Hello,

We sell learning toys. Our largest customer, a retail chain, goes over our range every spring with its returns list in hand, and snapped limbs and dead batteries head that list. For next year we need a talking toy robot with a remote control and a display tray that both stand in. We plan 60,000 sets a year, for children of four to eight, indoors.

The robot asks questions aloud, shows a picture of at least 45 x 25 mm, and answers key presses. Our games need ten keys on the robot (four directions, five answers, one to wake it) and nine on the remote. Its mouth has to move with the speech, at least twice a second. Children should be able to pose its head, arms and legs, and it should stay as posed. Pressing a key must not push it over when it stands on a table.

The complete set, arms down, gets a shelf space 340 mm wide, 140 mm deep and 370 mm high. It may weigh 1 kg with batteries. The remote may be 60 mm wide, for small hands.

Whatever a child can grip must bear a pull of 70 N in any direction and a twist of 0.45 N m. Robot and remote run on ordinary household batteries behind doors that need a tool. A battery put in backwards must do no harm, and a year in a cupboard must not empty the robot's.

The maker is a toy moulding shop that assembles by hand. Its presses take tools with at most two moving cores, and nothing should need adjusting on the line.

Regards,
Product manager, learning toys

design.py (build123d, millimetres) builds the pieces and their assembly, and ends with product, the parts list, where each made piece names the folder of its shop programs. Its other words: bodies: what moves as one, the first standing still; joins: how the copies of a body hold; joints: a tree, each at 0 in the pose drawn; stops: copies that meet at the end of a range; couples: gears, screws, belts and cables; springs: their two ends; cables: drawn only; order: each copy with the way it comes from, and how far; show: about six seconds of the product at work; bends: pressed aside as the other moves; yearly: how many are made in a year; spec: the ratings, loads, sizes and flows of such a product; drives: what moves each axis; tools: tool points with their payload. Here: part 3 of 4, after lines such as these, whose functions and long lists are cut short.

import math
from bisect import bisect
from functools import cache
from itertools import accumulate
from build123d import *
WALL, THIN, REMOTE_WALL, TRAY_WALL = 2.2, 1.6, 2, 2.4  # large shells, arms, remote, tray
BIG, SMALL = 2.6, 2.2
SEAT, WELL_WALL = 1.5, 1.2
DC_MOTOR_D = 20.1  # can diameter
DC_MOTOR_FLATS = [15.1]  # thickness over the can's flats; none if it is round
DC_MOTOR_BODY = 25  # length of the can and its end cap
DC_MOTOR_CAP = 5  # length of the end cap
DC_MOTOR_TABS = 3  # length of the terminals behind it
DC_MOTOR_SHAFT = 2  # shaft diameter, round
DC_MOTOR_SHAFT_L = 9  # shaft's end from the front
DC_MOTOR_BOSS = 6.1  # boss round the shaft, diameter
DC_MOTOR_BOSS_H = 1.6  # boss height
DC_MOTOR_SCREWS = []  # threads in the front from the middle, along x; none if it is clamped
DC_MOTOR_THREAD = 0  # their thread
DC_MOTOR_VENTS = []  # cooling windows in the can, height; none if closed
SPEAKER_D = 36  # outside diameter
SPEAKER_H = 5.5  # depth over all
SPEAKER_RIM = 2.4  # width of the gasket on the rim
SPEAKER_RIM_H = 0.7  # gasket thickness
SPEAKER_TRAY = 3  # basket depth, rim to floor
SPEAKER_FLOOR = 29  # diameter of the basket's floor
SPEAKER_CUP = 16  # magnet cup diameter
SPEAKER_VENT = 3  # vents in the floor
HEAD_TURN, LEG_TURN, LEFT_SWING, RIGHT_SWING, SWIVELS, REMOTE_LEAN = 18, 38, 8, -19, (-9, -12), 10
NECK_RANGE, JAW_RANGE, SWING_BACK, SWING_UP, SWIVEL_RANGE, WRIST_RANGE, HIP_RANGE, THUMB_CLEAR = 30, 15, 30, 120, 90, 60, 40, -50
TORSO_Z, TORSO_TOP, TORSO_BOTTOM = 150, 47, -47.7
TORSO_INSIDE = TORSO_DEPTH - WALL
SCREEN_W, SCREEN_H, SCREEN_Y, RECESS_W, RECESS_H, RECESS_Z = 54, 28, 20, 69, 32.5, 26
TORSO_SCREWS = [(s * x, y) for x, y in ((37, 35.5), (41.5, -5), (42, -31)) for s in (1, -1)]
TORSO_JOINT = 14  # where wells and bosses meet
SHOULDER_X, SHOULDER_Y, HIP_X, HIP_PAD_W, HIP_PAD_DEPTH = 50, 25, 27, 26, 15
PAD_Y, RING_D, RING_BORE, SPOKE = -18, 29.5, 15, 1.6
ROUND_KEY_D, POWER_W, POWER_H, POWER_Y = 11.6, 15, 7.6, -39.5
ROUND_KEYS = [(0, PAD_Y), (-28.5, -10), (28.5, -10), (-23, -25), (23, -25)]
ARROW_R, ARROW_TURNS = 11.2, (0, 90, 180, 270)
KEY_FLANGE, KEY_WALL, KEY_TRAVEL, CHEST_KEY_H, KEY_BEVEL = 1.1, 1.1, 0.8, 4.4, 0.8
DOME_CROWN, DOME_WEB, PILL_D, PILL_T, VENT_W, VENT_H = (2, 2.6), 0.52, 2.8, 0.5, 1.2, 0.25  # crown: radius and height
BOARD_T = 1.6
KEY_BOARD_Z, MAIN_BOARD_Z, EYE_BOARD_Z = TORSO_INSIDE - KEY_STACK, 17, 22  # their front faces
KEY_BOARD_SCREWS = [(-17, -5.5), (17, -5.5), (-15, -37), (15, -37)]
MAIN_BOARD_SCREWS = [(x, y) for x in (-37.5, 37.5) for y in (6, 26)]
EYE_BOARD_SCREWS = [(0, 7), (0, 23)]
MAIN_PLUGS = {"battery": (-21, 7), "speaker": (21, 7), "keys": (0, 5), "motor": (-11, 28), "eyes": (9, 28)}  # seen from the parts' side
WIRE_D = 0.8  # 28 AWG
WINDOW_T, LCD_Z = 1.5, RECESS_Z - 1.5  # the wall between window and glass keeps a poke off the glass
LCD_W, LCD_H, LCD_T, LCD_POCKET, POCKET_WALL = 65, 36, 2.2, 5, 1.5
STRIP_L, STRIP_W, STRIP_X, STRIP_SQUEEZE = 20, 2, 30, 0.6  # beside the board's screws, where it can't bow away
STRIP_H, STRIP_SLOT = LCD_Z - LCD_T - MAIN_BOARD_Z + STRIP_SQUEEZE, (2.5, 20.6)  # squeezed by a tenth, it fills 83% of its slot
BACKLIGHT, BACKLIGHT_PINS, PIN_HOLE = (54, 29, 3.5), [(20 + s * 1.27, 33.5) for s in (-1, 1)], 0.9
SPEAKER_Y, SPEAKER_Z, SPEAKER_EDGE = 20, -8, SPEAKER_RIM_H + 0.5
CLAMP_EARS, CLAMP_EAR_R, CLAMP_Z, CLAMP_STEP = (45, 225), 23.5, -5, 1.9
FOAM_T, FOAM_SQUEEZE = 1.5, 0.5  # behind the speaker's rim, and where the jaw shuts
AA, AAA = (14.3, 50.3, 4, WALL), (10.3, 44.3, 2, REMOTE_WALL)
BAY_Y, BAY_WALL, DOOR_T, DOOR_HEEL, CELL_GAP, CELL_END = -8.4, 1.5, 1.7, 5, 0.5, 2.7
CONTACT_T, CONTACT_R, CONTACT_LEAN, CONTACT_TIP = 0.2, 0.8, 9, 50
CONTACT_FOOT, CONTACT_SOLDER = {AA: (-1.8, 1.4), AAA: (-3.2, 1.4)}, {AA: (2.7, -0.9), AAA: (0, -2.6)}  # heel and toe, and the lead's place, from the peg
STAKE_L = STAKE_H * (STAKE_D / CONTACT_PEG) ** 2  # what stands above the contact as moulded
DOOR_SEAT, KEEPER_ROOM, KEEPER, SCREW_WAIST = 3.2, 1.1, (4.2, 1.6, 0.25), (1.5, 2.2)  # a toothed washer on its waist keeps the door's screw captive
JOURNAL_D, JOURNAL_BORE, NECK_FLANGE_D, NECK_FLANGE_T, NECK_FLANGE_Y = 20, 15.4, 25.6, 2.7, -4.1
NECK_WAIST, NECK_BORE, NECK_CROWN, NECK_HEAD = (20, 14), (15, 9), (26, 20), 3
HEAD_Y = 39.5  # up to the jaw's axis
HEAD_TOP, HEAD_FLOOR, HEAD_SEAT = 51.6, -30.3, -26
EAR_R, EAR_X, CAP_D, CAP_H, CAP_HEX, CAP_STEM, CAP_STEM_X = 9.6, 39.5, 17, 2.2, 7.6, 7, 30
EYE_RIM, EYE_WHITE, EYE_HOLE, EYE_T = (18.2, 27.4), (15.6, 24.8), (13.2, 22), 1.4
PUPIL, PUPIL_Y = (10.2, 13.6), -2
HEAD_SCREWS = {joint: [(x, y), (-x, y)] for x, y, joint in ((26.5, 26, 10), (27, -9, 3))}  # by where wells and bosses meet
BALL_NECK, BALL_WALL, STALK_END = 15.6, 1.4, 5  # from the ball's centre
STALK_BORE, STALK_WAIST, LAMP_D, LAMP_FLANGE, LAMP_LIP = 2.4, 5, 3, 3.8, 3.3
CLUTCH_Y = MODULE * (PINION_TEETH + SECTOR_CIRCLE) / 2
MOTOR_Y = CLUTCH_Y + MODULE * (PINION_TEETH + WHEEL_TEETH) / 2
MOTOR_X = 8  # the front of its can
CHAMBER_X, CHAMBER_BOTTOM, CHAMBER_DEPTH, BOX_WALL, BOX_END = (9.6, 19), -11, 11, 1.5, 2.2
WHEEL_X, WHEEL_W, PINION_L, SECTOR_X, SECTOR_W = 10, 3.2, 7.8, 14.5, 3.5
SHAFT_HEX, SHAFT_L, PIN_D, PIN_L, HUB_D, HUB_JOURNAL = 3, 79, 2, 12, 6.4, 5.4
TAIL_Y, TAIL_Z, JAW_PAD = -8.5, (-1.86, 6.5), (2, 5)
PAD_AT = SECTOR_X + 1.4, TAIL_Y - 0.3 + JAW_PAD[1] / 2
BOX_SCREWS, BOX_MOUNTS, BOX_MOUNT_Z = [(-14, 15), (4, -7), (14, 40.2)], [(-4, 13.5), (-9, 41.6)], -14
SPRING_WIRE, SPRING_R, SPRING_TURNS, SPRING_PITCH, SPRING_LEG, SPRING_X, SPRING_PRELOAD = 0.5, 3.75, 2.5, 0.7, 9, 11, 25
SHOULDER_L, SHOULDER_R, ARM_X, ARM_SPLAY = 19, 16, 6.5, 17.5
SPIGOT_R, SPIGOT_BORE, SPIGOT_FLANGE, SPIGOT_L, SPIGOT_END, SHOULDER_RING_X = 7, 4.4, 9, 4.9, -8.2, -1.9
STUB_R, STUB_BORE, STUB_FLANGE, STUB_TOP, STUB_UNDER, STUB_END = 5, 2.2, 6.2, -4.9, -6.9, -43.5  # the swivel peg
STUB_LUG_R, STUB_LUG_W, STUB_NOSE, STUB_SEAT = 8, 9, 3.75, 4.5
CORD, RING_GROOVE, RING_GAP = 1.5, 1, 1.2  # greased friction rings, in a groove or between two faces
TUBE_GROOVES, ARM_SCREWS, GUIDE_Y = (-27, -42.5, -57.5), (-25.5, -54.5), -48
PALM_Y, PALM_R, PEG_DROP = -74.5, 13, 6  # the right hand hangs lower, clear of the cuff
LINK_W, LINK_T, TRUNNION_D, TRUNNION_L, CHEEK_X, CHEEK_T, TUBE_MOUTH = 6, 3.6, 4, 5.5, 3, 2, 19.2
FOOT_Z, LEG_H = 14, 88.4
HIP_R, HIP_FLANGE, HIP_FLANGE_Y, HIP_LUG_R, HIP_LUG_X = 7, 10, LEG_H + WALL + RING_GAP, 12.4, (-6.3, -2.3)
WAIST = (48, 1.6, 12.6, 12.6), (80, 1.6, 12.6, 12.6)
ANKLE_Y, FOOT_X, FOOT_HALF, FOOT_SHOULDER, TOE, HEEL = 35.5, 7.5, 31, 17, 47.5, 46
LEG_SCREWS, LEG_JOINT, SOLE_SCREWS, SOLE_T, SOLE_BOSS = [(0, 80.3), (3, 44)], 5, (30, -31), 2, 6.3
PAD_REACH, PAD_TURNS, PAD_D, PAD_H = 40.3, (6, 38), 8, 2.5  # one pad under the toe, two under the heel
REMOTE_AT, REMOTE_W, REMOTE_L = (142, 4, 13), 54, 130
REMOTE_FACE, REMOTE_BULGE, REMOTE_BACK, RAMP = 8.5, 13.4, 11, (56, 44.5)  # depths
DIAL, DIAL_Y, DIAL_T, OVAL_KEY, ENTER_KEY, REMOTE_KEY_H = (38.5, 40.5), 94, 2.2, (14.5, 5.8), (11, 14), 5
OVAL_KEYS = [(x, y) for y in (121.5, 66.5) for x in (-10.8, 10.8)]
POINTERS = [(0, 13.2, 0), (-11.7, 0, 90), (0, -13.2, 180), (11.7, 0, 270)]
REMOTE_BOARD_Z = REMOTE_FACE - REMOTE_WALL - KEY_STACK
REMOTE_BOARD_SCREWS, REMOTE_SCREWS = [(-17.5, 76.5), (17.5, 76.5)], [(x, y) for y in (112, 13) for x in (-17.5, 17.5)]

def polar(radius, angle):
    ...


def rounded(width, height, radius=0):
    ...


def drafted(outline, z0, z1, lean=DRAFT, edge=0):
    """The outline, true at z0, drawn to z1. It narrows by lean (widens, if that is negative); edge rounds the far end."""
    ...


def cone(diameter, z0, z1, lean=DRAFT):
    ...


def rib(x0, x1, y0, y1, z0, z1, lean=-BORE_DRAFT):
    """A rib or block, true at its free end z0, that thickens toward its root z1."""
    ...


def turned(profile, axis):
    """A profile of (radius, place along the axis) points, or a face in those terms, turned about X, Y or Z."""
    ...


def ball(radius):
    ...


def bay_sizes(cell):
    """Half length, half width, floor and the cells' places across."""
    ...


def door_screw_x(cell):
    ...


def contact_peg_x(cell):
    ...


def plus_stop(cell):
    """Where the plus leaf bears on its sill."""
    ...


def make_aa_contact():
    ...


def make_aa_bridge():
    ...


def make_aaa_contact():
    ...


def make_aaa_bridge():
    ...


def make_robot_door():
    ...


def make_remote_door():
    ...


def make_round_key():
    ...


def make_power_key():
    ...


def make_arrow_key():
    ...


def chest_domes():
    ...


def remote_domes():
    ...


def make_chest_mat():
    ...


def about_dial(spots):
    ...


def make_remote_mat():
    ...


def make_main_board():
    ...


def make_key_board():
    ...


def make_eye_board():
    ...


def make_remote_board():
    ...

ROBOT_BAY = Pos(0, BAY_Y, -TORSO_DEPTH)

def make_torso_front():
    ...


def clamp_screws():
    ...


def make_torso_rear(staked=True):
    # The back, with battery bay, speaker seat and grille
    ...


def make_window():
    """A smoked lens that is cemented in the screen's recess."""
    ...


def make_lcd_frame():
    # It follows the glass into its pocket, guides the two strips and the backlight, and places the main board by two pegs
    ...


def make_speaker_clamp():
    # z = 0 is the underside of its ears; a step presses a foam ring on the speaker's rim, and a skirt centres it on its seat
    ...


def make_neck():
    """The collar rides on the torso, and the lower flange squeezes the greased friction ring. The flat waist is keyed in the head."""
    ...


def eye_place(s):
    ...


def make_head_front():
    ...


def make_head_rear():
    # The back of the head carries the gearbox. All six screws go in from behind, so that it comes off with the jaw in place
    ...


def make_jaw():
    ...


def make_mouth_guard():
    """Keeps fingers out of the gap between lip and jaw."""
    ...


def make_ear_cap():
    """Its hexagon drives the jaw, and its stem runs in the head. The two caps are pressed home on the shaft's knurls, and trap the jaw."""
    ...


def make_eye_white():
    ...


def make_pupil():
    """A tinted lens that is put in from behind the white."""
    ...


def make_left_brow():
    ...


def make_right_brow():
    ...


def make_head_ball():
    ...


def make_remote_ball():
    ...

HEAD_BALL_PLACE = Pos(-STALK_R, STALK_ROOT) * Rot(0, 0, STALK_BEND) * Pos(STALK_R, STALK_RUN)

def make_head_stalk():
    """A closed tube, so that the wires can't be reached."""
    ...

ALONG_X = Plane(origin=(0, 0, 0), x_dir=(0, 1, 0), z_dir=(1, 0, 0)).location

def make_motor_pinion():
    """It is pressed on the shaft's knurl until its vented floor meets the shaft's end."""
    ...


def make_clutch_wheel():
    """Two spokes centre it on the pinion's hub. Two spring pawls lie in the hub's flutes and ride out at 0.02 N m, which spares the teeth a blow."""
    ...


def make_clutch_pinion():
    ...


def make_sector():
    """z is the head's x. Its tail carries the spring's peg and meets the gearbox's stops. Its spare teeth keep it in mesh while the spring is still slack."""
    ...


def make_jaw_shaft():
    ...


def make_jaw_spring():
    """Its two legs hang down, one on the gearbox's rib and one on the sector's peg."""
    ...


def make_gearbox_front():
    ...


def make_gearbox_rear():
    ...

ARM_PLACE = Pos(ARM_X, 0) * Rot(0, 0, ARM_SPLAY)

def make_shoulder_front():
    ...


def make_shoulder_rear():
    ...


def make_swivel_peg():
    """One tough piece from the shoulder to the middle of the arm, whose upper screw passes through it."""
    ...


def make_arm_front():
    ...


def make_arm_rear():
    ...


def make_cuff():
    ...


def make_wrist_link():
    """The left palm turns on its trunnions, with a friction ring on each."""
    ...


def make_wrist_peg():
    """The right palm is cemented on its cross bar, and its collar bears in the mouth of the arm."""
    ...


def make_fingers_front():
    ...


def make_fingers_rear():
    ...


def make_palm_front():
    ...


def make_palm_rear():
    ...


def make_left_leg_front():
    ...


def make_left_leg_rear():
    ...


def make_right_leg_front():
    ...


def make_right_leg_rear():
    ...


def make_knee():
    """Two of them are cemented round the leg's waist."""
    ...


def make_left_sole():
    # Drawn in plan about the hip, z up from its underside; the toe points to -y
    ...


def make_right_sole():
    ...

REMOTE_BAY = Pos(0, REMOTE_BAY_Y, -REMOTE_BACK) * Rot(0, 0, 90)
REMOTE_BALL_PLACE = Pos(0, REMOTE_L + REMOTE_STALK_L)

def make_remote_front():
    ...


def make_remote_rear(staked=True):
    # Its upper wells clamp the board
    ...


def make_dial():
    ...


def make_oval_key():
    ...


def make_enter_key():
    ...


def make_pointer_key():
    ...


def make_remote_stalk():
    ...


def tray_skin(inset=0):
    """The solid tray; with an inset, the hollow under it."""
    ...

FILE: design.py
def make_tray():
    with BuildPart() as tray:
        add(tray_skin())
        add(tray_skin(TRAY_WALL), mode=Mode.SUBTRACT)
    return tray.part


# ---------------------------------------------------------------- bought parts

def tapping_screw(d, length):
    head, high = 1.9 * d, 0.83 * d
    with BuildPart() as screw:
        add(turned([(0, -length), (0.1 * d, -length), (d / 2, 0.8 * d - length), (d / 2, 0), (head / 2, 0), (head / 2, 0.58 * high), (head / 3, high),
                    (0, high)], "Z"))
        with Locations(Rot(0, 0, 0), Rot(0, 0, 90)):
            add(rib(-0.45 * d, 0.45 * d, -0.11 * d, 0.11 * d, high, 0.45 * high, 0), mode=Mode.SUBTRACT)
    return screw.part


def make_door_screw():
    waist, length = SCREW_WAIST
    with BuildPart() as screw:
        add(tapping_screw(SMALL, 8))
        add(turned([(waist / 2, 0), (SMALL, 0), (SMALL, -length), (waist / 2, -length)], "Z"), mode=Mode.SUBTRACT)
    return screw.part


def make_keeper():
    outside, bore, thickness = KEEPER
    with BuildPart() as keeper:
        with BuildSketch():
            Circle(outside / 2)
            Circle(bore / 2, mode=Mode.SUBTRACT)
            with PolarLocations(bore / 2, 4):  # slits between its teeth
                Rectangle(1.2, 0.3, mode=Mode.SUBTRACT)
        extrude(amount=thickness)
    return keeper.part


def make_pill():
    with BuildPart() as pill:
        add(cone(PILL_D, 0, PILL_T, 0))
    return pill.part


def make_backlight():
    # In the main board's frame: it lies on the bare side, and its two pins are soldered through
    width, height, thickness = BACKLIGHT
    with BuildPart() as light:
        add(drafted(Pos(0, SCREEN_Y) * rounded(width, height), 0, -thickness, 0))
        with Locations(BACKLIGHT_PINS):
            add(cone(PIN_HOLE - 0.2, 0, BOARD_T + 1, 0))
    return light.part


def friction_ring(bore, cord=CORD):
    with BuildPart() as ring:
        Torus((bore + cord) / 2, cord / 2)
    return ring.part


def dry_cell(cell):
    d, length, _, _ = cell
    r, nub = d / 2, 0.18 * d
    with BuildPart() as body:
        add(turned([(0, 0), (r - 0.4, 0), (r, 0.5), (r, length - 1.7), (r - 0.4, length - 1.2), (nub, length - 1.2), (nub, length), (0, length)], "Z"))
    return body.part


def make_lamp():
    with BuildPart() as lamp:
        add([cone(LAMP_FLANGE, 0, 1, 0), cone(LAMP_D, 0, 3.66, 0), Pos(0, 0, 3.66) * ball(LAMP_D / 2), rib(-1.5, 1.5, -0.25, 0.25, 0, -4, 0)])
    return lamp.part


def make_pin():
    with BuildPart() as pin:
        add(cone(PIN_D, 0, PIN_L, 0))
        chamfer(pin.edges().filter_by(GeomType.CIRCLE), 0.2)
    return pin.part


def make_pad():
    with BuildPart() as pad:
        add(cone(PAD_D, 0, -PAD_H, 15))
    return pad.part


def make_speaker_foam():
    with BuildPart() as foam:
        with BuildSketch():
            Circle(SPEAKER_D / 2)
            Circle(SPEAKER_D / 2 - CLAMP_STEP, mode=Mode.SUBTRACT)
        extrude(amount=FOAM_T)
    return foam.part


def plain_block(length, width, height):
    with BuildPart() as block:
        Box(length, width, height, align=(Align.CENTER, Align.CENTER, Align.MIN))
    return block.part


def dc_motor_helper(width, top, length):
    with BuildSketch(Plane.XY.offset(top)) as outline:
        Circle(width / 2)
        for flats in DC_MOTOR_FLATS:
            Rectangle(width + 1, flats + width - DC_MOTOR_D, mode=Mode.INTERSECT)
    return extrude(outline.sketch, -length)


def make_dc_motor_motor():
    top = Align.CENTER, Align.CENTER, Align.MAX
    with BuildPart() as motor:
        add(dc_motor_helper(DC_MOTOR_D, 0, DC_MOTOR_BODY - DC_MOTOR_CAP))
        fillet(motor.faces().sort_by(Axis.Z)[-1].edges(), 0.9)  # the can is drawn from sheet
        add(dc_motor_helper(DC_MOTOR_D - 1, DC_MOTOR_CAP - DC_MOTOR_BODY, DC_MOTOR_CAP))  # plastic end cap
        Cylinder(DC_MOTOR_BOSS / 2, DC_MOTOR_BOSS_H, align=(Align.CENTER, Align.CENTER, Align.MIN))
        Cylinder(DC_MOTOR_SHAFT / 2 + 0.02, 2 * DC_MOTOR_BOSS_H + 2, mode=Mode.SUBTRACT)
        with Locations((0, 0, -DC_MOTOR_BODY)):
            Cylinder(DC_MOTOR_BOSS / 2, DC_MOTOR_TABS / 2, align=top)  # rear bearing
        with Locations((-DC_MOTOR_D * 0.33, 0, -DC_MOTOR_BODY), (DC_MOTOR_D * 0.33, 0, -DC_MOTOR_BODY)):
            Box(0.4, DC_MOTOR_D * 0.1, DC_MOTOR_TABS, align=top)  # terminals
        for x in DC_MOTOR_SCREWS:
            with Locations((x, 0, 0)):
                Cylinder(DC_MOTOR_THREAD / 2, 6, mode=Mode.SUBTRACT)
        for high in DC_MOTOR_VENTS:
            with Locations((0, DC_MOTOR_D / 2, -high), (0, -DC_MOTOR_D / 2, -high)):
                Box(DC_MOTOR_D * 0.35, 4, high, mode=Mode.SUBTRACT)
    return motor.part


def make_dc_motor_shaft():
    with BuildPart() as shaft:
        with Locations((0, 0, -DC_MOTOR_BOSS_H - 0.9)):
            Cylinder(DC_MOTOR_SHAFT / 2, DC_MOTOR_SHAFT_L + DC_MOTOR_BOSS_H + 0.9, align=(Align.CENTER, Align.CENTER, Align.MIN))
        chamfer(shaft.edges().group_by(Axis.Z)[-1], 0.2)
    return shaft.part


def make_speaker_basket():
    a, b, g = SPEAKER_D / 2 - SPEAKER_RIM - 0.8, SPEAKER_FLOOR / 2, -SPEAKER_RIM_H
    with BuildPart() as basket:
        with BuildSketch(Plane.XZ):  # 0.5 mm sheet, pressed to a tray with a flat rim
            with BuildLine():
                Polyline((0, -SPEAKER_TRAY), (b, -SPEAKER_TRAY), (a, g), (SPEAKER_D / 2, g), (SPEAKER_D / 2, g - 0.5), (a + 0.5, g - 0.5),
                         (b + 0.4, -SPEAKER_TRAY - 0.5), (0, -SPEAKER_TRAY - 0.5), close=True)
            make_face()
        revolve(axis=Axis.Z)
        with PolarLocations((SPEAKER_CUP + SPEAKER_FLOOR) / 4, 6):
            Cylinder(SPEAKER_VENT / 2, 100, mode=Mode.SUBTRACT)
        with Locations((0, 0, -SPEAKER_H)):
            Cylinder(SPEAKER_CUP / 2, SPEAKER_H - SPEAKER_TRAY, align=(Align.CENTER, Align.CENTER, Align.MIN))  # the magnet in its cup
        fillet(basket.edges().group_by(Axis.Z)[0], 0.5)
    return basket.part


def make_speaker_cone():
    a, g, c = SPEAKER_D / 2 - SPEAKER_RIM, -SPEAKER_RIM_H, SPEAKER_CUP * 0.36
    roll, low = 0.07 * SPEAKER_D, -SPEAKER_TRAY + 0.6
    with BuildPart() as cone:
        with BuildSketch(Plane.XZ):  # rim, roll, cone and dome: one curve drawn twice, 0.25 mm apart
            with BuildLine():
                for up in (0, 0.25):
                    Line((a - 0.02, g + up), (a - 0.8, g + up))
                    ThreePointArc((a - 0.8, g + up), (a - 0.8 - roll / 2, g + up + 0.1 * roll), (a - 0.8 - roll, g + up))
                    Line((a - 0.8 - roll, g + up), (c, low + up))
                    ThreePointArc((c, low + up), (c / 2, low + up + 0.19 * c), (0, low + up + 0.25 * c))
                Line((a - 0.02, g), (a - 0.02, g + 0.25))
                Line((0, low + 0.25 * c), (0, low + 0.25 * c + 0.25))
            make_face()
        revolve(axis=Axis.Z)
    return cone.part


def make_speaker_gasket():
    with BuildPart() as gasket:
        Cylinder(SPEAKER_D / 2, SPEAKER_RIM_H, align=(Align.CENTER, Align.CENTER, Align.MAX))
        Cylinder(SPEAKER_D / 2 - SPEAKER_RIM, SPEAKER_RIM_H, align=(Align.CENTER, Align.CENTER, Align.MAX), mode=Mode.SUBTRACT)
    return gasket.part


def make_speaker_terminals():
    wide = (SPEAKER_FLOOR - SPEAKER_CUP) / 2 - 0.6
    with BuildPart() as terminals:
        with Locations((0, -(SPEAKER_FLOOR + SPEAKER_CUP) / 4, -SPEAKER_TRAY - 0.5)):
            Box(SPEAKER_CUP * 0.38, wide, 0.6, align=(Align.CENTER, Align.CENTER, Align.MAX))
        with Locations((-SPEAKER_CUP * 0.1, -(SPEAKER_FLOOR + SPEAKER_CUP) / 4, -SPEAKER_TRAY - 1.1),
                       (SPEAKER_CUP * 0.1, -(SPEAKER_FLOOR + SPEAKER_CUP) / 4, -SPEAKER_TRAY - 1.1)):
            Cylinder(min(wide, SPEAKER_CUP * 0.2) * 0.4, 0.2, align=(Align.CENTER, Align.CENTER, Align.MAX))  # solder
    return terminals.part


# ---------------------------------------------------------------- places

UPRIGHT, FLIP, ABOUT_Y = Rot(90, 0, 0), Rot(0, 180, 0), Rot(-90, 0, 0)
TORSO = Pos(0, 0, TORSO_Z) * UPRIGHT
NECK = TORSO * Pos(0, TORSO_TOP) * Rot(0, HEAD_TURN, 0)
HEAD = NECK * Pos(0, HEAD_Y)
GEARS = HEAD * ALONG_X
MOTOR_PLACE, SPEAKER_PLACE = GEARS * Pos(MOTOR_Y, 0, MOTOR_X) * Rot(0, 0, 90), TORSO * Pos(0, SPEAKER_Y, SPEAKER_Z) * FLIP
SHOULDERS = TORSO * Pos(SHOULDER_X, SHOULDER_Y) * Rot(-LEFT_SWING, 0, 0), TORSO * Pos(-SHOULDER_X, SHOULDER_Y) * Rot(-RIGHT_SWING, 0, 0) * FLIP
ARMS = [shoulder * ARM_PLACE * Rot(0, swivel, 0) for shoulder, swivel in zip(SHOULDERS, SWIVELS)]
WRISTS = ARMS[0] * Pos(0, PALM_Y), ARMS[1] * Pos(0, PALM_Y - PEG_DROP)
HANDS = WRISTS[0] * Rot(0, -90, 0), WRISTS[1] * FLIP
LEGS = (Pos(HIP_X, 0, FOOT_Z) * UPRIGHT, 1), (Pos(-HIP_X, 0, FOOT_Z) * UPRIGHT * Rot(0, -LEG_TURN, 0), -1)
SOLES = [leg * Pos(0, -SOLE_T) * ABOUT_Y for leg, _ in LEGS]
PADS = [(FOOT_X, 7.5 - TOE), *(polar(PAD_REACH, 90 - turn) for turn in PAD_TURNS)]
REMOTE = Pos(*REMOTE_AT) * Rot(90 - REMOTE_LEAN, 0, 0)
MAIN_PLACE, KEY_PLACE = TORSO * Pos(0, 0, MAIN_BOARD_Z) * FLIP, TORSO * Pos(0, 0, KEY_BOARD_Z) * FLIP
EYE_PLACE, REMOTE_BOARD_PLACE = HEAD * Pos(0, 0, EYE_BOARD_Z - BOARD_T), REMOTE * Pos(0, 0, REMOTE_BOARD_Z) * FLIP
BAYS, LAMP_PLACE = (TORSO * ROBOT_BAY, REMOTE * REMOTE_BAY), Pos(0, -STALK_END) * ABOUT_Y * Rot(0, 0, 90)
CHEST_KEYS, REMOTE_KEYS = TORSO * Pos(0, 0, TORSO_INSIDE), REMOTE * Pos(0, 0, REMOTE_FACE - REMOTE_WALL)
MATS = (TORSO * Pos(0, 0, KEY_BOARD_Z), chest_domes()), (REMOTE * Pos(0, DIAL_Y, REMOTE_BOARD_Z), about_dial(remote_domes()))


def cell_places(bay, cell):
    """The cells lie head to tail; the first one's plus points to +x."""
    _, _, floor, lanes = bay_sizes(cell)
    return [bay * Pos(0, y, floor - cell[0] / 2 - 0.05) * Rot(0, 90 * (-1) ** k, 0) * Pos(0, 0, -cell[1] / 2) for k, y in enumerate(lanes)]


def contact_place(bay, cell, s, *which):
    _, _, floor, lanes = bay_sizes(cell)
    return bay * Pos(s * contact_peg_x(cell), sum(lanes[k] for k in which) / len(which), floor + BAY_WALL) * Rot(0, 0, -90 * s)


def screwed(place, spots, z, from_front=False):
    """Screws whose heads bear at z, driven from the rear unless told otherwise."""
    return [place * Pos(x, y, z) * (Pos() if from_front else FLIP) for x, y in spots]


# Every screw that has the same size is numbered in the order of these lists.
SHELL_SCREWS = {
    "torso": screwed(TORSO, TORSO_SCREWS, TORSO_JOINT - SEAT),
    "head": [place for joint, spots in HEAD_SCREWS.items() for place in screwed(HEAD, spots, joint - SEAT)],
    **{f"leg {k}": screwed(leg, [(s * x, y) for x, y in LEG_SCREWS], LEG_JOINT - SEAT) for k, (leg, s) in enumerate(LEGS)},
}
SMALL_SCREWS = {
    "main board": screwed(TORSO, MAIN_BOARD_SCREWS, MAIN_BOARD_Z - BOARD_T),
    "key board": screwed(TORSO, KEY_BOARD_SCREWS, KEY_BOARD_Z - BOARD_T),
    "clamp": screwed(TORSO, clamp_screws(), CLAMP_Z + SEAT, True),
    "eye board": screwed(HEAD, EYE_BOARD_SCREWS, EYE_BOARD_Z - BOARD_T),
    "gearbox": screwed(HEAD, BOX_SCREWS, -SEAT),
    "mounts": screwed(HEAD, BOX_MOUNTS, BOX_MOUNT_Z - SEAT),
    "remote board": screwed(REMOTE, REMOTE_BOARD_SCREWS, REMOTE_BOARD_Z - BOARD_T),
}
CASE_SCREWS = {
    **{f"sole {k}": screwed(sole, [(s * FOOT_X, -z) for z in SOLE_SCREWS], 0) for k, (sole, (_, s)) in enumerate(zip(SOLES, LEGS))},
    "remote": screwed(REMOTE, REMOTE_SCREWS, REMOTE_BOARD_Z - BOARD_T - SEAT),
}

if __name__ == "__main__":
    shell_screw, small_screw, case_screw = tapping_screw(BIG, 8), tapping_screw(SMALL, 6.5), tapping_screw(SMALL, 8)
    joint_screw, arm_screw, door_screw, keeper = tapping_screw(SMALL, 10), tapping_screw(SMALL, 16), make_door_screw(), make_keeper()
    shoulder_front, shoulder_rear, arm_front, arm_rear = make_shoulder_front(), make_shoulder_rear(), make_arm_front(), make_arm_rear()
    palm_front, palm_rear, fingers_front, fingers_rear = make_palm_front(), make_palm_rear(), make_fingers_front(), make_fingers_rear()

    ear_cap, eye_white, pupil, head_ball, remote_ball = make_ear_cap(), make_eye_white(), make_pupil(), make_head_ball(), make_remote_ball()
    round_key, arrow_key, oval_key, pointer_key = make_round_key(), make_arrow_key(), make_oval_key(), make_pointer_key()
    knee, swivel_peg, pad, lamp, pill = make_knee(), make_swivel_peg(), make_pad(), make_lamp(), make_pill()
    aa_cell, aa_contact, aa_bridge, aaa_cell, aaa_contact = dry_cell(AA), make_aa_contact(), make_aa_bridge(), dry_cell(AAA), make_aaa_contact()
    strip = plain_block(STRIP_W, STRIP_L, STRIP_H)
    shoulder_ring, swivel_ring, wrist_ring, hip_ring = (friction_ring(bore) for bore in (2 * (SPIGOT_R - RING_GROOVE), 2 * STUB_NOSE, TRUNNION_D, 2 * HIP_R))
    assembly = Compound(children=[
        Pos() * make_tray(),  # Tray-1
        TORSO * make_torso_front(),  # Torso front-1
        TORSO * make_torso_rear(),  # Torso rear-1
        TORSO * Pos(0, SCREEN_Y, RECESS_Z) * make_window(),  # Window-1
        TORSO * Pos(0, SCREEN_Y, LCD_Z - LCD_T) * plain_block(LCD_W, LCD_H, LCD_T),  # LCD-1
        TORSO * Pos(0, SCREEN_Y, MAIN_BOARD_Z) * make_lcd_frame(),  # LCD frame-1
        *[TORSO * Pos(s * STRIP_X, SCREEN_Y, MAIN_BOARD_Z - STRIP_SQUEEZE / 2) * strip for s in (1, -1)],  # Contact strip
        MAIN_PLACE * make_main_board(),  # Main board-1
        MAIN_PLACE * make_backlight(),  # Backlight-1
        *[CHEST_KEYS * Pos(*spot) * round_key for spot in ROUND_KEYS],  # Round key
        *[CHEST_KEYS * Pos(0, PAD_Y) * Rot(0, 0, turn) * Pos(0, ARROW_R) * arrow_key for turn in ARROW_TURNS],  # Arrow key
        CHEST_KEYS * Pos(0, POWER_Y) * make_power_key(),  # Power key-1
        MATS[0][0] * make_chest_mat(),  # Chest mat-1
        *[mat * Pos(*dome, KEY_TRAVEL) * pill for mat, domes in MATS for dome in domes],  # Carbon pill
        KEY_PLACE * make_key_board(),  # Key board-1
        SPEAKER_PLACE * make_speaker_basket(),  # Speaker basket-1
        SPEAKER_PLACE * make_speaker_cone(),  # Speaker cone-1
        SPEAKER_PLACE * make_speaker_gasket(),  # Speaker gasket-1
        SPEAKER_PLACE * make_speaker_terminals(),  # Speaker terminals-1
        TORSO * Pos(0, SPEAKER_Y, SPEAKER_Z + SPEAKER_EDGE) * make_speaker_foam(),  # Speaker foam-1
        TORSO * Pos(0, SPEAKER_Y, CLAMP_Z) * make_speaker_clamp(),  # Speaker clamp-1
        *[contact_place(BAYS[0], AA, 1, k) * aa_contact for k in (0, 3)],  # AA contact
        *[contact_place(BAYS[0], AA, *lanes) * aa_bridge for lanes in ((-1, 0, 1), (1, 1, 2), (-1, 2, 3))],  # AA bridge
        *[place * aa_cell for place in cell_places(BAYS[0], AA)],  # AA cell
        BAYS[0] * make_robot_door(),  # Robot door-1
        NECK * make_neck(),  # Neck-1
        NECK * Pos(0, NECK_FLANGE_Y + 0.9) * ABOUT_Y * friction_ring(JOURNAL_D, 2),  # Neck ring-1
        HEAD * make_head_front(),  # Head front-1
        HEAD * make_head_rear(),  # Head rear-1
        *[HEAD * eye_place(s) * Pos(0, 0, -EYE_T) * eye_white for s in (1, -1)],  # Eye white
        *[HEAD * eye_place(s) * Pos(0, PUPIL_Y, -EYE_T) * pupil for s in (1, -1)],  # Pupil
        HEAD * make_left_brow(),  # Left brow-1
        HEAD * make_right_brow(),  # Right brow-1
        EYE_PLACE * make_eye_board(),  # Eye board-1
        HEAD * HEAD_BALL_PLACE * make_head_stalk(),  # Head stalk-1
        *[HEAD * HEAD_BALL_PLACE * turn * head_ball for turn in (Pos(), FLIP)],  # Head ball half
        HEAD * HEAD_BALL_PLACE * LAMP_PLACE * lamp,  # Antenna lamp-1
        HEAD * make_mouth_guard(),  # Mouth guard-1
        HEAD * make_jaw(),  # Jaw-1
        *[HEAD * turn * ALONG_X * Pos(0, 0, EAR_X) * Rot(0, 0, 90) * ear_cap for turn in (Pos(), FLIP)],  # Ear cap
        GEARS * Rot(0, 0, 90) * make_jaw_shaft(),  # Jaw shaft-1
        HEAD * make_gearbox_front(),  # Gearbox front-1
        HEAD * make_gearbox_rear(),  # Gearbox rear-1
        MOTOR_PLACE * make_dc_motor_motor(),  # Motor-1
        MOTOR_PLACE * make_dc_motor_shaft(),  # Motor shaft-1
        GEARS * Pos(MOTOR_Y, 0, WHEEL_X) * make_motor_pinion(),  # Motor pinion-1
        GEARS * Pos(CLUTCH_Y, 0, WHEEL_X) * make_clutch_wheel(),  # Clutch wheel-1
        GEARS * Pos(CLUTCH_Y, 0, WHEEL_X) * make_clutch_pinion(),  # Clutch pinion-1
        GEARS * Pos(CLUTCH_Y, 0, (sum(CHAMBER_X) - PIN_L) / 2) * make_pin(),  # Gear pin-1
        GEARS * make_sector(),  # Sector-1
        GEARS * Pos(0, 0, SPRING_X) * make_jaw_spring(),  # Jaw spring-1
        HEAD * Pos(*PAD_AT, TAIL_Z[1] - FOAM_SQUEEZE) * plain_block(*JAW_PAD, FOAM_T),  # Jaw pad-1
        *[place * shoulder_front for place in SHOULDERS],  # Shoulder front
        *[place * shoulder_rear for place in SHOULDERS],  # Shoulder rear
        *[place * Pos(SHOULDER_RING_X, 0) * ALONG_X * shoulder_ring for place in SHOULDERS],  # Shoulder ring
        *[arm * arm_front for arm in ARMS],  # Arm front
        *[arm * arm_rear for arm in ARMS],  # Arm rear
        *[arm * swivel_peg for arm in ARMS],  # Swivel peg
        *[arm * Pos(0, STUB_TOP + RING_GAP / 2) * ABOUT_Y * swivel_ring for arm in ARMS],  # Swivel ring
        ARMS[1] * make_cuff(),  # Cuff-1
        WRISTS[0] * make_wrist_link(),  # Wrist link-1
        WRISTS[1] * make_wrist_peg(),  # Wrist peg-1
        *[WRISTS[0] * Pos(0, 0, s * (LINK_T / 2 + CHEEK_X) / 2) * wrist_ring for s in (1, -1)],  # Wrist ring
        *[hand * palm_front for hand in HANDS],  # Palm front
        *[hand * palm_rear for hand in HANDS],  # Palm rear
        *[hand * fingers_front for hand in HANDS],  # Fingers front
        *[hand * fingers_rear for hand in HANDS],  # Fingers rear
        LEGS[0][0] * make_left_leg_front(),  # Left leg front-1
        LEGS[0][0] * make_left_leg_rear(),  # Left leg rear-1
        LEGS[1][0] * make_right_leg_front(),  # Right leg front-1
        LEGS[1][0] * make_right_leg_rear(),  # Right leg rear-1
        *[leg * Pos(s * WAIST[0][1], 0) * turn * knee for leg, s in LEGS for turn in (Pos(), FLIP)],  # Knee half
        *[leg * Pos(0, HIP_FLANGE_Y - RING_GAP / 2) * ABOUT_Y * hip_ring for leg, _ in LEGS],  # Hip ring
        SOLES[0] * make_left_sole(),  # Left sole-1
        SOLES[1] * make_right_sole(),  # Right sole-1
        *[sole * Pos(s * x, y) * pad for sole, (_, s) in zip(SOLES, LEGS) for x, y in PADS],  # Foot pad
        REMOTE * make_remote_front(),  # Remote front-1
        REMOTE * make_remote_rear(),  # Remote rear-1
        REMOTE * make_dial(),  # Dial-1
        *[REMOTE_KEYS * Pos(*spot) * oval_key for spot in OVAL_KEYS],  # Oval key
        *[REMOTE_KEYS * Pos(x, DIAL_Y + y) * Rot(0, 0, turn) * pointer_key for x, y, turn in POINTERS],  # Pointer key
        REMOTE_KEYS * Pos(0, DIAL_Y) * make_enter_key(),  # Enter key-1
        MATS[1][0] * make_remote_mat(),  # Remote mat-1
        REMOTE_BOARD_PLACE * make_remote_board(),  # Remote board-1
        REMOTE * make_remote_stalk(),  # Remote stalk-1
        *[REMOTE * REMOTE_BALL_PLACE * turn * remote_ball for turn in (Pos(), FLIP)],  # Remote ball half
        REMOTE * REMOTE_BALL_PLACE * LAMP_PLACE * lamp,  # Infrared LED-1
        *[contact_place(BAYS[1], AAA, 1, k) * aaa_contact for k in (0, 1)],  # AAA contact
        contact_place(BAYS[1], AAA, -1, 0, 1) * make_aaa_bridge(),  # AAA bridge-1
        *[place * aaa_cell for place in cell_places(BAYS[1], AAA)],  # AAA cell
        BAYS[1] * make_remote_door(),  # Remote door-1
        *[bay * Pos(door_screw_x(cell), 0, DOOR_SEAT) * keeper for bay, cell in zip(BAYS, (AA, AAA))],  # Screw keeper
        *[screwed(bay, [(door_screw_x(cell), 0)], 2)[0] * door_screw for bay, cell in zip(BAYS, (AA, AAA))],  # Door screw
        *[place * shell_screw for places in SHELL_SCREWS.values() for place in places],  # Shell screw
        *[place * small_screw for places in SMALL_SCREWS.values() for place in places],  # Small screw
        *[place * case_screw for places in CASE_SCREWS.values() for place in places],  # Case screw
        *[screwed(arm, [(0, ARM_SCREWS[1])], LINK_T / 2 + SEAT, True)[0] * joint_screw for arm in ARMS],  # Wrist screw
        *[screwed(arm, [(0, ARM_SCREWS[0])], STUB_SEAT + SEAT, True)[0] * arm_screw for arm in ARMS],  # Arm screw
        *[screwed(place, [(ARM_X, 0)], SEAT, True)[0] * joint_screw for place in SHOULDERS],  # Shoulder screw
    ])


# ---------------------------------------------------------------- product

BLUE, PURPLE, PINK, RED, LENS = "#56737f paint", "#3f3566 plastic", "#a82a52 plastic", "#c2332a plastic", "#d01400 translucent plastic"
NATURAL, GREY = "#ece8da plastic", "#5f6058 plastic"
MADE = {
    ("ABS", BLUE): ["Torso front", "Torso rear", "Robot door", "Neck", "Head front", "Head rear", "Jaw", "Arm front", "Arm rear", "Fingers front", "Fingers rear",
                    "Left leg front", "Left leg rear", "Right leg front", "Right leg rear", "Remote front", "Remote rear", "Remote door"],
    ("ABS", "#56737f plastic"): ["Left sole", "Right sole"],
    ("ABS", PURPLE): ["Ear cap", "Shoulder front", "Shoulder rear", "Palm front", "Palm rear", "Wrist peg", "Knee half"],
    ("ABS", PINK): ["Left brow", "Right brow", "Cuff"],
    ("ABS", RED): ["Round key", "Enter key"],
    ("ABS", "#7d2530 plastic"): ["Power key"],
    ("ABS", "#26223f plastic"): ["Arrow key"],
    ("ABS", "#1f6b45 plastic"): ["Oval key"],
    ("ABS", "#d6c23c plastic"): ["Pointer key"],
    ("ABS", GREY): ["Dial"],
    ("ABS", "black plastic"): ["Mouth guard"],
    ("ABS", "white plastic"): ["Eye white"],
    ("ABS", NATURAL): ["Gearbox front", "Gearbox rear", "LCD frame", "Speaker clamp"],
    ("PC", "#27383a clear plastic"): ["Window"],
    ("PC", LENS): ["Head ball half", "Remote ball half"],
    ("PC", "#4a1416 translucent plastic"): ["Pupil"],
    ("TPU", "#56737f plastic"): ["Head stalk", "Remote stalk"],  # a knock bends them
    ("HIPS", "#e6c62e plastic"): ["Tray"],
    ("acetal (POM)", "white plastic"): ["Clutch wheel", "Sector"],
    ("acetal (POM)", PURPLE): ["Wrist link"],
    ("acetal (POM)", "#56737f plastic"): ["Swivel peg"],
    ("PA6", NATURAL): ["Motor pinion", "Clutch pinion"],
    ("silicone", "light grey rubber"): ["Chest mat", "Remote mat"],
    ("FR4", "green"): ["Main board", "Key board", "Eye board", "Remote board"],
    ("mild steel S235", "zinc steel"): ["Jaw shaft"],
    ("spring steel", "steel"): ["Jaw spring"],
    ("spring steel", "nickel"): ["AA contact", "AA bridge", "AAA contact", "AAA bridge"],
}
PIECES = {name: {"folder": name.lower().replace(" ", "_"), "material": material, "finish": finish} for (material, finish), names in MADE.items() for name in names}
for springy in ("Jaw spring", "AA contact", "AA bridge", "AAA contact", "AAA bridge"):
    PIECES[springy]["flexible"] = True
for staked in ("Torso rear", "Remote rear"):
    PIECES[staked]["set"] = True
# The motor's shaft is knurled to 2.15 under the pinion, but drawn plain
MOTOR, SPEAKER = "small brushed DC motor 130, 6 V, 12500 rpm, knurled shaft", "small loudspeaker 36 x 5.5, 8 ohm, 0.5 W"
PIECES |= {
    "Motor": {"bought": MOTOR, "material": "steel", "finish": "zinc steel", "grams": 16.6},
    "Motor shaft": {"bought": MOTOR, "material": "steel", "finish": "steel", "grams": 0.27},
    "Speaker basket": {"bought": SPEAKER, "material": "zinc steel", "finish": "zinc steel", "grams": 8.5},
    "Speaker cone": {"bought": SPEAKER, "material": "paper or polyester film", "finish": "black", "grams": 0.26, "flexible": True},
    "Speaker gasket": {"bought": SPEAKER, "material": "grey board", "finish": "grey", "grams": 0.15},
    "Speaker terminals": {"bought": SPEAKER, "material": "epoxy board with solder pads", "finish": "green", "grams": 0.057},
    "LCD": {"bought": "negative chip-on-glass LCD 64 x 32 dots, 65 x 36, 3.3 V", "material": "glass", "finish": "#252b25 plastic", "grams": 12.5},
    "Backlight": {"bought": "LED backlight panel 54 x 29 x 3.5, green, 2.1 V, 0.04 W", "material": "acrylic", "finish": "white plastic", "grams": 6},
    "Carbon pill": {"bought": "conductive carbon pill 2.8 x 0.5, 100 ohm", "material": "silicone", "finish": "black rubber", "grams": 0.004},
    "Contact strip": {"bought": "elastomer contact strip 20 x 2 x 5.9", "material": "silicone", "finish": "pink rubber", "grams": 0.3},
    "Jaw pad": {"bought": "self-adhesive foam pad 5 x 2 x 1.5", "material": "foam", "finish": "black foam", "grams": 0.01},
    "Speaker foam": {"bought": "foam ring 36 x 32.2 x 1.5", "material": "foam", "finish": "black foam", "grams": 0.05},
    "Antenna lamp": {"bought": "LED 3", "finish": "red"},
    "Infrared LED": {"bought": "LED 3 mm, 940 nm, 0.05 W", "material": "epoxy", "finish": "dark grey", "grams": 0.1},
    "Gear pin": {"bought": f"ISO2338 {PIN_D}x{PIN_L}"},
    "AA cell": {"bought": "CELL AA", "grams": 23},
    "AAA cell": {"bought": "CELL AAA", "grams": 11.5},
    "Neck ring": {"bought": "ORING 20x2"},
    "Shoulder ring": {"bought": "ORING 12x1.5"},
    "Swivel ring": {"bought": "ORING 7.5x1.5"},
    "Wrist ring": {"bought": "ORING 4x1.5"},
    "Hip ring": {"bought": "ORING 14x1.5"},
    "Screw keeper": {"bought": "push-on retaining washer 1.6 x 4.2 x 0.25", "material": "spring steel", "finish": "blackened steel", "grams": 0.02, "flexible": True},
    "Door screw": {"bought": "captive tapping screw 2.2 x 8, waisted", "material": "steel", "finish": "blackened steel", "grams": 0.3,
                   "threads": [{"male": True, "d": SMALL, "pitch": -0.99, "from": [0, 0, -SCREW_WAIST[1]], "to": [0, 0, -8]}]},
    "Foot pad": {"bought": f"self-adhesive hard polyethylene pad {PAD_D} x {PAD_H}", "material": "polyethylene", "finish": "black plastic",
                 "grams": 0.1},  # slippery, so that a hard poke slides the robot back
    "Shell screw": {"bought": "TAPPING 2.6x8"},
    "Small screw": {"bought": "TAPPING 2.2x6.5", "finish": "blackened steel"},
    "Case screw": {"bought": "TAPPING 2.2x8", "finish": "blackened steel"},
    "Wrist screw": {"bought": "TAPPING 2.2x10", "finish": "blackened steel"},
    "Shoulder screw": {"bought": "TAPPING 2.2x10", "finish": "blackened steel"},
    "Arm screw": {"bought": "TAPPING 2.2x16", "finish": "blackened steel"},
}


def spot(place, x=0, y=0, z=0):
    return [round(v, 3) for v in (place * Pos(x, y, z)).position]


def way(place, x=0, y=0, z=0):
    return [round(v, 5) for v in ((place * Pos(x, y, z)).position - place.position).normalized()]


def copies(name, count):
    return [f"{name}-{k + 1}" for k in range(count)]


def one(*names, copy=1):
    return [f"{name}-{copy}" for name in names]


def screw_names(name, lists):
    numbers = iter(copies(name, sum(map(len, lists.values()))))
    return {key: [next(numbers) for _ in places] for key, places in lists.items()}


SCREWS = screw_names("Shell screw", SHELL_SCREWS) | screw_names("Small screw", SMALL_SCREWS) | screw_names("Case screw", CASE_SCREWS)
SIDES = ("left", "right")
CHEST_KEY_NAMES = copies("Round key", 5) + copies("Arrow key", 4) + one("Power key")
REMOTE_KEY_NAMES = copies("Oval key", 4) + copies("Pointer key", 4) + one("Enter key")
PILLS = copies("Carbon pill", len(CHEST_KEY_NAMES + REMOTE_KEY_NAMES))
CHEST_PILLS, REMOTE_PILLS = PILLS[:len(CHEST_KEY_NAMES)], PILLS[len(CHEST_KEY_NAMES):]
SPEAKER_PARTS = one("Speaker basket", "Speaker cone", "Speaker gasket", "Speaker terminals")
HAND_PIECES = ("Palm front", "Palm rear", "Fingers front", "Fingers rear")
ARM_PIECES = ("Arm front", "Arm rear", "Swivel peg", "Swivel ring", "Arm screw", "Wrist screw")


def key_name(copy):
    return copy.lower().replace("-", " ")


BODIES = {
    "tray": one("Tray"),
    "torso": [*one("Torso front", "Torso rear", "Window", "LCD", "LCD frame", "Main board", "Backlight", "Chest mat", "Key board", "Speaker foam", "Speaker clamp",
                   "Robot door", "Door screw", "Screw keeper"),
              *SPEAKER_PARTS, *CHEST_PILLS, *copies("Contact strip", 2), *copies("AA contact", 2), *copies("AA bridge", 3), *copies("AA cell", 4),
              *SCREWS["torso"], *SCREWS["main board"], *SCREWS["key board"], *SCREWS["clamp"]],
    **{f"{side} leg": [*one(*(f"{side.capitalize()} {part}" for part in ("leg front", "leg rear", "sole"))), f"Hip ring-{k + 1}",
                       *copies("Knee half", 4)[2 * k:2 * k + 2], *copies("Foot pad", 6)[3 * k:3 * k + 3], *SCREWS[f"leg {k}"], *SCREWS[f"sole {k}"]]
       for k, side in enumerate(SIDES)},
    "head": [*one("Neck", "Neck ring", "Head front", "Head rear", "Left brow", "Right brow", "Eye board", "Head stalk", "Antenna lamp", "Mouth guard",
                  "Gearbox front", "Gearbox rear", "Motor", "Gear pin", "Jaw spring", "Jaw pad"),
             *copies("Eye white", 2), *copies("Pupil", 2), *copies("Head ball half", 2),
             *SCREWS["head"], *SCREWS["eye board"], *SCREWS["gearbox"], *SCREWS["mounts"]],
    "jaw": one("Jaw", "Jaw shaft", "Sector") + copies("Ear cap", 2),
    "clutch": one("Clutch wheel", "Clutch pinion"),  # they turn as one until the pawls slip
    "rotor": one("Motor shaft", "Motor pinion"),
    **{f"{side} shoulder": one("Shoulder front", "Shoulder rear", "Shoulder ring", "Shoulder screw", copy=k + 1) for k, side in enumerate(SIDES)},
    "left arm": one(*ARM_PIECES, "Wrist link") + copies("Wrist ring", 2),
    "left hand": one(*HAND_PIECES),
    "right arm": one(*ARM_PIECES, *HAND_PIECES, copy=2) + one("Cuff", "Wrist peg"),
    "remote": [*one("Remote front", "Remote rear", "Dial", "Remote mat", "Remote board", "Remote stalk", "Infrared LED", "AAA bridge", "Remote door"),
               *copies("Remote ball half", 2), *copies("AAA contact", 2), *copies("AAA cell", 2),
               *SCREWS["remote"], *SCREWS["remote board"], *REMOTE_PILLS, *one("Door screw", "Screw keeper", copy=2)],
    **{key_name(key): [key] for key in CHEST_KEY_NAMES + REMOTE_KEY_NAMES},
}

# The welds are ultrasonic and the stakes are set hot. Glue is solvent cement, or the pads' own adhesive
JOINS = [
    *[[pad, f"{SIDES[k // 3].capitalize()} sole-1", "glue"] for k, pad in enumerate(copies("Foot pad", 6))],
    *[[mat, pill, "overmould"] for mat, pills in (("Chest mat-1", CHEST_PILLS), ("Remote mat-1", REMOTE_PILLS)) for pill in pills],
    *[[f"Knee half-{k + 1}", leg + "-1", "glue"] for k, leg in enumerate(("Left leg front", "Left leg rear", "Right leg front", "Right leg rear"))],
    *[[contact, "Torso rear-1", "stake"] for contact in copies("AA contact", 2) + copies("AA bridge", 3)],
    *[[contact, "Remote rear-1", "stake"] for contact in copies("AAA contact", 2) + one("AAA bridge")],
    *[[piece, "Head front-1", "glue"] for piece in copies("Eye white", 2) + one("Left brow", "Right brow", "Mouth guard")],
    *[[*one("Pupil", "Eye white", copy=k), "glue"] for k in (1, 2)],
    *[[*copies(half, 2), "weld"] for half in ("Head ball half", "Remote ball half")],
    *[[*one(*pair, copy=k), "weld"] for k in (1, 2) for pair in (HAND_PIECES[:2], HAND_PIECES[2:])],
    *[[cap, "Jaw shaft-1", "press"] for cap in copies("Ear cap", 2)],
    ["Window-1", "Torso front-1", "glue"], ["Backlight-1", "Main board-1", "solder"],
    ["Motor pinion-1", "Motor shaft-1", "press"], ["Jaw pad-1", "Gearbox front-1", "glue"],
    ["Antenna lamp-1", "Head stalk-1", "snap"], ["Infrared LED-1", "Remote stalk-1", "snap"],
    ["Cuff-1", "Arm front-2", "glue"], ["Wrist peg-1", "Palm front-2", "glue"], ["Dial-1", "Remote front-1", "glue"],
]


def hinge(name, on, moves, place, axis, at=(0, 0, 0), **more):
    return {"name": name, "type": "hinge", "on": on, "moves": moves, "at": spot(place, *at), "axis": way(place, *axis), **more}


def key_slides(keys, domes, on, place):
    return [{"name": key_name(key), "type": "slide", "on": on, "moves": key_name(key), "at": spot(place, *dome), "axis": way(place, z=-1), "range": [0, KEY_TRAVEL]}
            for key, dome in zip(keys, domes)]


JOINTS = [
    {"name": "robot", "type": "slide", "on": "tray", "moves": "torso", "at": spot(TORSO), "axis": way(TORSO, y=1), "range": [0, 50], "loose": True},
    hinge("neck", "torso", "head", NECK, (0, 1, 0), range=[-NECK_RANGE - HEAD_TURN, NECK_RANGE - HEAD_TURN], holds_by=["Neck ring-1", "Torso front-1"]),
    hinge("jaw", "head", "jaw", HEAD, (1, 0, 0), range=[0, JAW_RANGE]),
    hinge("clutch", "head", "clutch", HEAD, (1, 0, 0), (WHEEL_X, CLUTCH_Y, 0)),
    hinge("rotor", "head", "rotor", HEAD, (1, 0, 0), (WHEEL_X, MOTOR_Y, 0)),
    *[hinge(f"{side} shoulder", "torso", f"{side} shoulder", TORSO, (-1, 0, 0), (s * SHOULDER_X, SHOULDER_Y, 0), range=[-SWING_BACK - swing, SWING_UP - swing],
            holds_by=[f"Shoulder ring-{k}", "Torso front-1"], **first)  # the right thumb is turned clear of the leg first
      for side, s, swing, k, first in zip(SIDES, (1, -1), (LEFT_SWING, RIGHT_SWING), (1, 2), ({}, {"after": {"right swivel": THUMB_CLEAR}}))],
    *[hinge(f"{side} swivel", f"{side} shoulder", f"{side} arm", ARMS[k], (0, 1, 0), (0, STUB_UNDER, 0),
            range=[-SWIVEL_RANGE - SWIVELS[k], SWIVEL_RANGE - SWIVELS[k]],
            holds_by=one("Swivel ring", "Shoulder front", copy=k + 1)) for k, side in enumerate(SIDES)],
    hinge("left wrist", "left arm", "left hand", HANDS[0], (1, 0, 0), range=[0, WRIST_RANGE], holds_by=["Wrist ring-1", "Palm front-1"]),
    *[hinge(f"{side} hip", "torso", f"{side} leg", leg, (0, s, 0), (0, LEG_H, 0), range=[-turn, HIP_RANGE - turn],
            holds_by=[f"Hip ring-{k}", "Torso front-1"], **first)  # the heels meet if both toes are turned out
      for side, (leg, s), turn, k, first in zip(SIDES, LEGS, (0, LEG_TURN), (1, 2), ({"after": {"right hip": -LEG_TURN}}, {}))],
    *key_slides(CHEST_KEY_NAMES, chest_domes(), "torso", CHEST_KEYS),
    {"name": "remote", "type": "slide", "on": "tray", "moves": "remote", "at": spot(REMOTE), "axis": way(REMOTE, y=1), "range": [0, 75], "loose": True},
    *key_slides(REMOTE_KEY_NAMES, remote_domes(), "remote", REMOTE_KEYS),
]
RANGES = {joint["name"]: joint.get("range") for joint in JOINTS}
STOPS = [{"joint": joint, "at": RANGES[joint][end], "between": pair} for joint, end, pair in [
    *[("neck", end, ["Neck-1", "Torso rear-1"]) for end in (0, 1)],
    ("jaw", 0, ["Sector-1", "Jaw pad-1"]), ("jaw", 1, ["Sector-1", "Gearbox rear-1"]),
    ("left shoulder", 0, ["Shoulder rear-1", "Torso rear-1"]), ("left shoulder", 1, ["Shoulder front-1", "Torso rear-1"]),
    ("right shoulder", 0, ["Shoulder front-2", "Torso rear-1"]), ("right shoulder", 1, ["Shoulder rear-2", "Torso rear-1"]),
    *[(f"{side} swivel", end, one("Swivel peg", f"Shoulder {half}", copy=k + 1)) for k, side in enumerate(SIDES) for end, half in enumerate(("front", "rear"))],
    *[(f"{side} hip", end, [f"{side.capitalize()} leg front-1", "Torso front-1"]) for side in SIDES for end in (0, 1)],
    ("left wrist", 0, ["Palm front-1", "Wrist link-1"]), ("left wrist", 1, ["Palm rear-1", "Wrist link-1"]),
]]


def put(names, place=None, x=0, y=0, z=0):
    """One step of assembly: the copies come from (x, y, z) in that place's frame."""
    names = [names] if isinstance(names, str) else names
    return {"put": names, "from": way(place, x, y, z), "travel": math.hypot(x, y, z)} if place else {"put": names}


def group(name, *steps):
    return {"group": name, "steps": list(steps)}


def door_step(door, bay, cell):
    """The tabs go in first, and the door swings shut about them."""
    path = [[reach * v for v in way(bay, *heading)] for reach, heading in ((1.15, (1, 0, 0)), (12, (0, 0, -1)))]
    return {"put": [door], "path": path, "turn": {"at": spot(bay, -bay_sizes(cell)[0] - DOOR_HEEL), "axis": way(bay, y=1), "angle": 10}}


def contact_step(names, bay, cell, s):
    """The leaves go down behind the sills, and are then pressed against them until the feet drop over their pegs."""
    moves = (CONTACT_T + STAKE_L, (0, 0, 1)), (plus_stop(cell) - cell[1] / 2 + 0.1, (s, 0, 0)), (25, (0, 0, 1))
    return {"put": names, "path": [[reach * v for v in way(bay, *heading)] for reach, heading in moves]}


def antenna_steps(name, stalk, lamp, halves, place):
    return group(name, put(stalk), put(lamp, place, y=12), put(halves + "-1", place, z=15), put(halves + "-2", place, z=-15))


def arm_steps(k):
    side, hand, arm, shoulder, n = SIDES[k], HANDS[k], ARMS[k], SHOULDERS[k], k + 1
    link = [group("wrist", put("Wrist link-1"), put("Wrist ring-1", arm, z=8), put("Wrist ring-2", arm, z=-8))]
    return [
        *link * (k == 0),
        group(f"{side} fingers", put(f"Fingers rear-{n}"), put(f"Fingers front-{n}", hand, z=15)),
        group(f"{side} hand", put(f"Palm rear-{n}"), put(f"@{side} fingers", hand, z=25), put(("@wrist", "Wrist peg-1")[k], hand, z=20),
              put(f"Palm front-{n}", hand, z=20)),
        group(f"{side} tube", put(f"Arm rear-{n}"), put(f"@{side} hand", arm, z=50), put(f"Swivel peg-{n}", arm, z=20), put(f"Arm front-{n}", arm, z=25),
              put(one("Arm screw", "Wrist screw", copy=n), arm, z=25),
              *[put("Cuff-1", arm, y=70)] * k, put(f"Swivel ring-{n}", arm, y=10)),
        group(f"{side} arm", put(f"Shoulder rear-{n}"), put(f"@{side} tube", shoulder, z=50), put(f"Shoulder front-{n}", shoulder, z=25),
              put(f"Shoulder screw-{n}", shoulder, z=25), put(f"Shoulder ring-{n}", shoulder, x=-10)),
    ]


def leg_steps(k):
    leg, name = LEGS[k][0], SIDES[k].capitalize() + " leg"
    return group(name.lower(), put(name + " front-1"), put(name + " rear-1", leg, z=-35), put(SCREWS[f"leg {k}"], leg, z=-35),
                 put(f"Knee half-{2 * k + 1}", leg, z=25),
                 put(f"Knee half-{2 * k + 2}", leg, z=-25), put(SIDES[k].capitalize() + " sole-1", leg, y=-10),
                 put(SCREWS[f"sole {k}"] + copies("Foot pad", 6)[3 * k:3 * k + 3], leg, y=-12), put(f"Hip ring-{k + 1}", leg, y=10))


ORDER = [
    group("motor", put(one("Motor", "Motor shaft")), put("Motor pinion-1", HEAD, x=12)),
    group("clutch", put("Clutch pinion-1"), put("Clutch wheel-1", HEAD, x=-10), put("Gear pin-1", HEAD, x=15)),
    group("sector", put("Sector-1"), put("Jaw spring-1", HEAD, x=-12)),
    group("gearbox lid", put("Gearbox front-1"), put("Jaw pad-1", HEAD, z=-12)),
    group("gearbox", put("Gearbox rear-1"), *[put("@" + axis, HEAD, z=30) for axis in ("sector", "clutch", "motor")], put("@gearbox lid", HEAD, z=20),
          put(SCREWS["gearbox"], HEAD, z=-20)),
    group("back of head", put("Head rear-1"), put("@gearbox", HEAD, z=35), put(SCREWS["mounts"], HEAD, z=-35)),
    *[group(f"eye {k}", put(f"Eye white-{k}"), put(f"Pupil-{k}", HEAD * eye_place(s), z=-8)) for k, s in ((1, 1), (2, -1))],
    antenna_steps("antenna", "Head stalk-1", "Antenna lamp-1", "Head ball half", HEAD * HEAD_BALL_PLACE),
    group("axle", put("Jaw shaft-1"), put("Ear cap-1", HEAD, x=12)),
    group("neck", put("Neck-1"), put("Neck ring-1", NECK, y=-8)),
    group("head", put("Head front-1"), *[put(f"@eye {k}", HEAD * eye_place(s), z=12) for k, s in ((1, 1), (2, -1))], put(one("Left brow", "Right brow"), HEAD, z=15),
          put("Mouth guard-1", HEAD, z=20), put("Eye board-1", HEAD, z=-30), put(SCREWS["eye board"], HEAD, z=-30), put("@antenna", HEAD, z=-20),
          put("@neck", HEAD, z=-30),
          put("@back of head", HEAD, z=-40), put(SCREWS["head"], HEAD, z=-50), put("Jaw-1", HEAD, z=55), put("@axle", HEAD, x=85),
          put("Ear cap-2", HEAD, x=-12)),
    *arm_steps(0), *arm_steps(1), leg_steps(0), leg_steps(1),
    group("back", put("Torso rear-1"), contact_step(copies("AA contact", 2) + ["AA bridge-2"], BAYS[0], AA, 1),
          contact_step(["AA bridge-1", "AA bridge-3"], BAYS[0], AA, -1), put(SPEAKER_PARTS, TORSO, z=30),
          put("Speaker foam-1", TORSO, z=30), put("Speaker clamp-1", TORSO, z=30), put(SCREWS["clamp"], TORSO, z=30)),
    group("lit board", put("Main board-1"), put("Backlight-1", TORSO, z=10)),
    group("chest mat", put("Chest mat-1"), put(CHEST_PILLS, TORSO, z=-5)),
    group("robot", put("Torso front-1"), put("Window-1", TORSO, z=10),
          *[put(piece, TORSO, z=-35) for piece in ("LCD-1", "LCD frame-1", copies("Contact strip", 2), "@lit board", SCREWS["main board"])],
          *[put(piece, TORSO, z=-35) for piece in (CHEST_KEY_NAMES[:5], CHEST_KEY_NAMES[5:], "@chest mat", "Key board-1", SCREWS["key board"])],
          *[put("@" + limb, TORSO, z=-70) for limb in ("head", "left arm", "right arm", "left leg", "right leg")],
          put("@back", TORSO, z=-50), put(SCREWS["torso"], TORSO, z=-55), put(copies("AA cell", 4), TORSO, z=-25),
          put("Screw keeper-1", TORSO, z=-8), door_step("Robot door-1", BAYS[0], AA), put("Door screw-1", TORSO, z=-12)),
    antenna_steps("remote antenna", "Remote stalk-1", "Infrared LED-1", "Remote ball half", REMOTE * REMOTE_BALL_PLACE),
    group("remote back", put("Remote rear-1"), contact_step(copies("AAA contact", 2), BAYS[1], AAA, 1), contact_step(one("AAA bridge"), BAYS[1], AAA, -1)),
    group("remote mat", put("Remote mat-1"), put(REMOTE_PILLS, REMOTE, z=-5)),
    group("remote", put("Remote front-1"), put("Dial-1", REMOTE, z=10),
          *[put(piece, REMOTE, z=-25) for piece in (REMOTE_KEY_NAMES, "@remote mat", "Remote board-1", SCREWS["remote board"], "@remote antenna")],
          *[put(piece, REMOTE, z=-25) for piece in ("@remote back", SCREWS["remote"], copies("AAA cell", 2), "Screw keeper-2")],
          door_step("Remote door-1", BAYS[1], AAA), put("Door screw-2", REMOTE, z=-12)),
    put("Tray-1"), put("@robot", TORSO, y=50), put("@remote", REMOTE, y=80),
]

SHOW = [
    {"move": {"power key 1": KEY_TRAVEL}, "seconds": 0.2},
    {"move": {"power key 1": 0}, "light": True, "seconds": 0.2},
    {"move": {"neck": -HEAD_TURN, "jaw": JAW_RANGE, "left shoulder": 50, "right swivel": THUMB_CLEAR}, "seconds": 0.6},
    {"move": {"jaw": 0, "left shoulder": 100, "right shoulder": 50, "right hip": -LEG_TURN / 2}, "seconds": 0.6},
    {"move": {"jaw": JAW_RANGE, "left wrist": WRIST_RANGE, "right shoulder": 100, "neck": -40, "right hip": -LEG_TURN}, "seconds": 0.7},
    {"move": {"jaw": 0, "left wrist": 0, "left swivel": -60, "right swivel": 60, "left hip": 8}, "seconds": 0.6},
    {"move": {"jaw": JAW_RANGE, "left wrist": WRIST_RANGE, "left swivel": 50, "right swivel": -40, "neck": 8, "left hip": 0}, "seconds": 0.8},
    {"move": {"jaw": 0, "enter key 1": KEY_TRAVEL, "round key 1": KEY_TRAVEL}, "seconds": 0.3},
    {"move": {"jaw": JAW_RANGE, "enter key 1": 0, "round key 1": 0}, "seconds": 0.3},
    {"move": {"jaw": 0, "left wrist": 0, "left swivel": 0, "right swivel": THUMB_CLEAR}, "seconds": 0.4},
    {"move": {"neck": 0, "left shoulder": 0, "right shoulder": 0, "right hip": 0}, "seconds": 1},
    {"move": {"right swivel": 0}, "seconds": 0.3},
]


def wires(colours, *stations):
    """Wires side by side. A station is a body, a place, and in that place a point, a heading and the step from wire to wire."""
    middle = (len(colours) - 1) / 2
    return [{"d": WIRE_D, "finish": colour + " plastic",
             "through": [[body, spot(place, *(Vector(at) + Vector(step) * (k - middle))), way(place, *heading)] for body, place, at, heading, step in stations]}
            for k, colour in enumerate(colours)]


def main_plug(name, pitch, shift=0):
    x, y = MAIN_PLUGS[name]
    return [("torso", MAIN_PLACE, (x + shift, y, BOARD_T + z), (0, 0, -1), (pitch, 0, 0)) for z in (7, 0)]


def through_neck(x, z):
    return [("head", NECK, (x, y, z), (0, -1, 0), (-1, 0, 0)) for y in (HEAD_Y + HEAD_SEAT + NECK_HEAD + 1.4, NECK_FLANGE_Y - 1)]

def from_contact(body, bay, cell, lane, heading):
    return body, contact_place(bay, cell, 1, lane), (*CONTACT_SOLDER[cell], CONTACT_T + WIRE_D / 2), heading, (0, 0, 0)
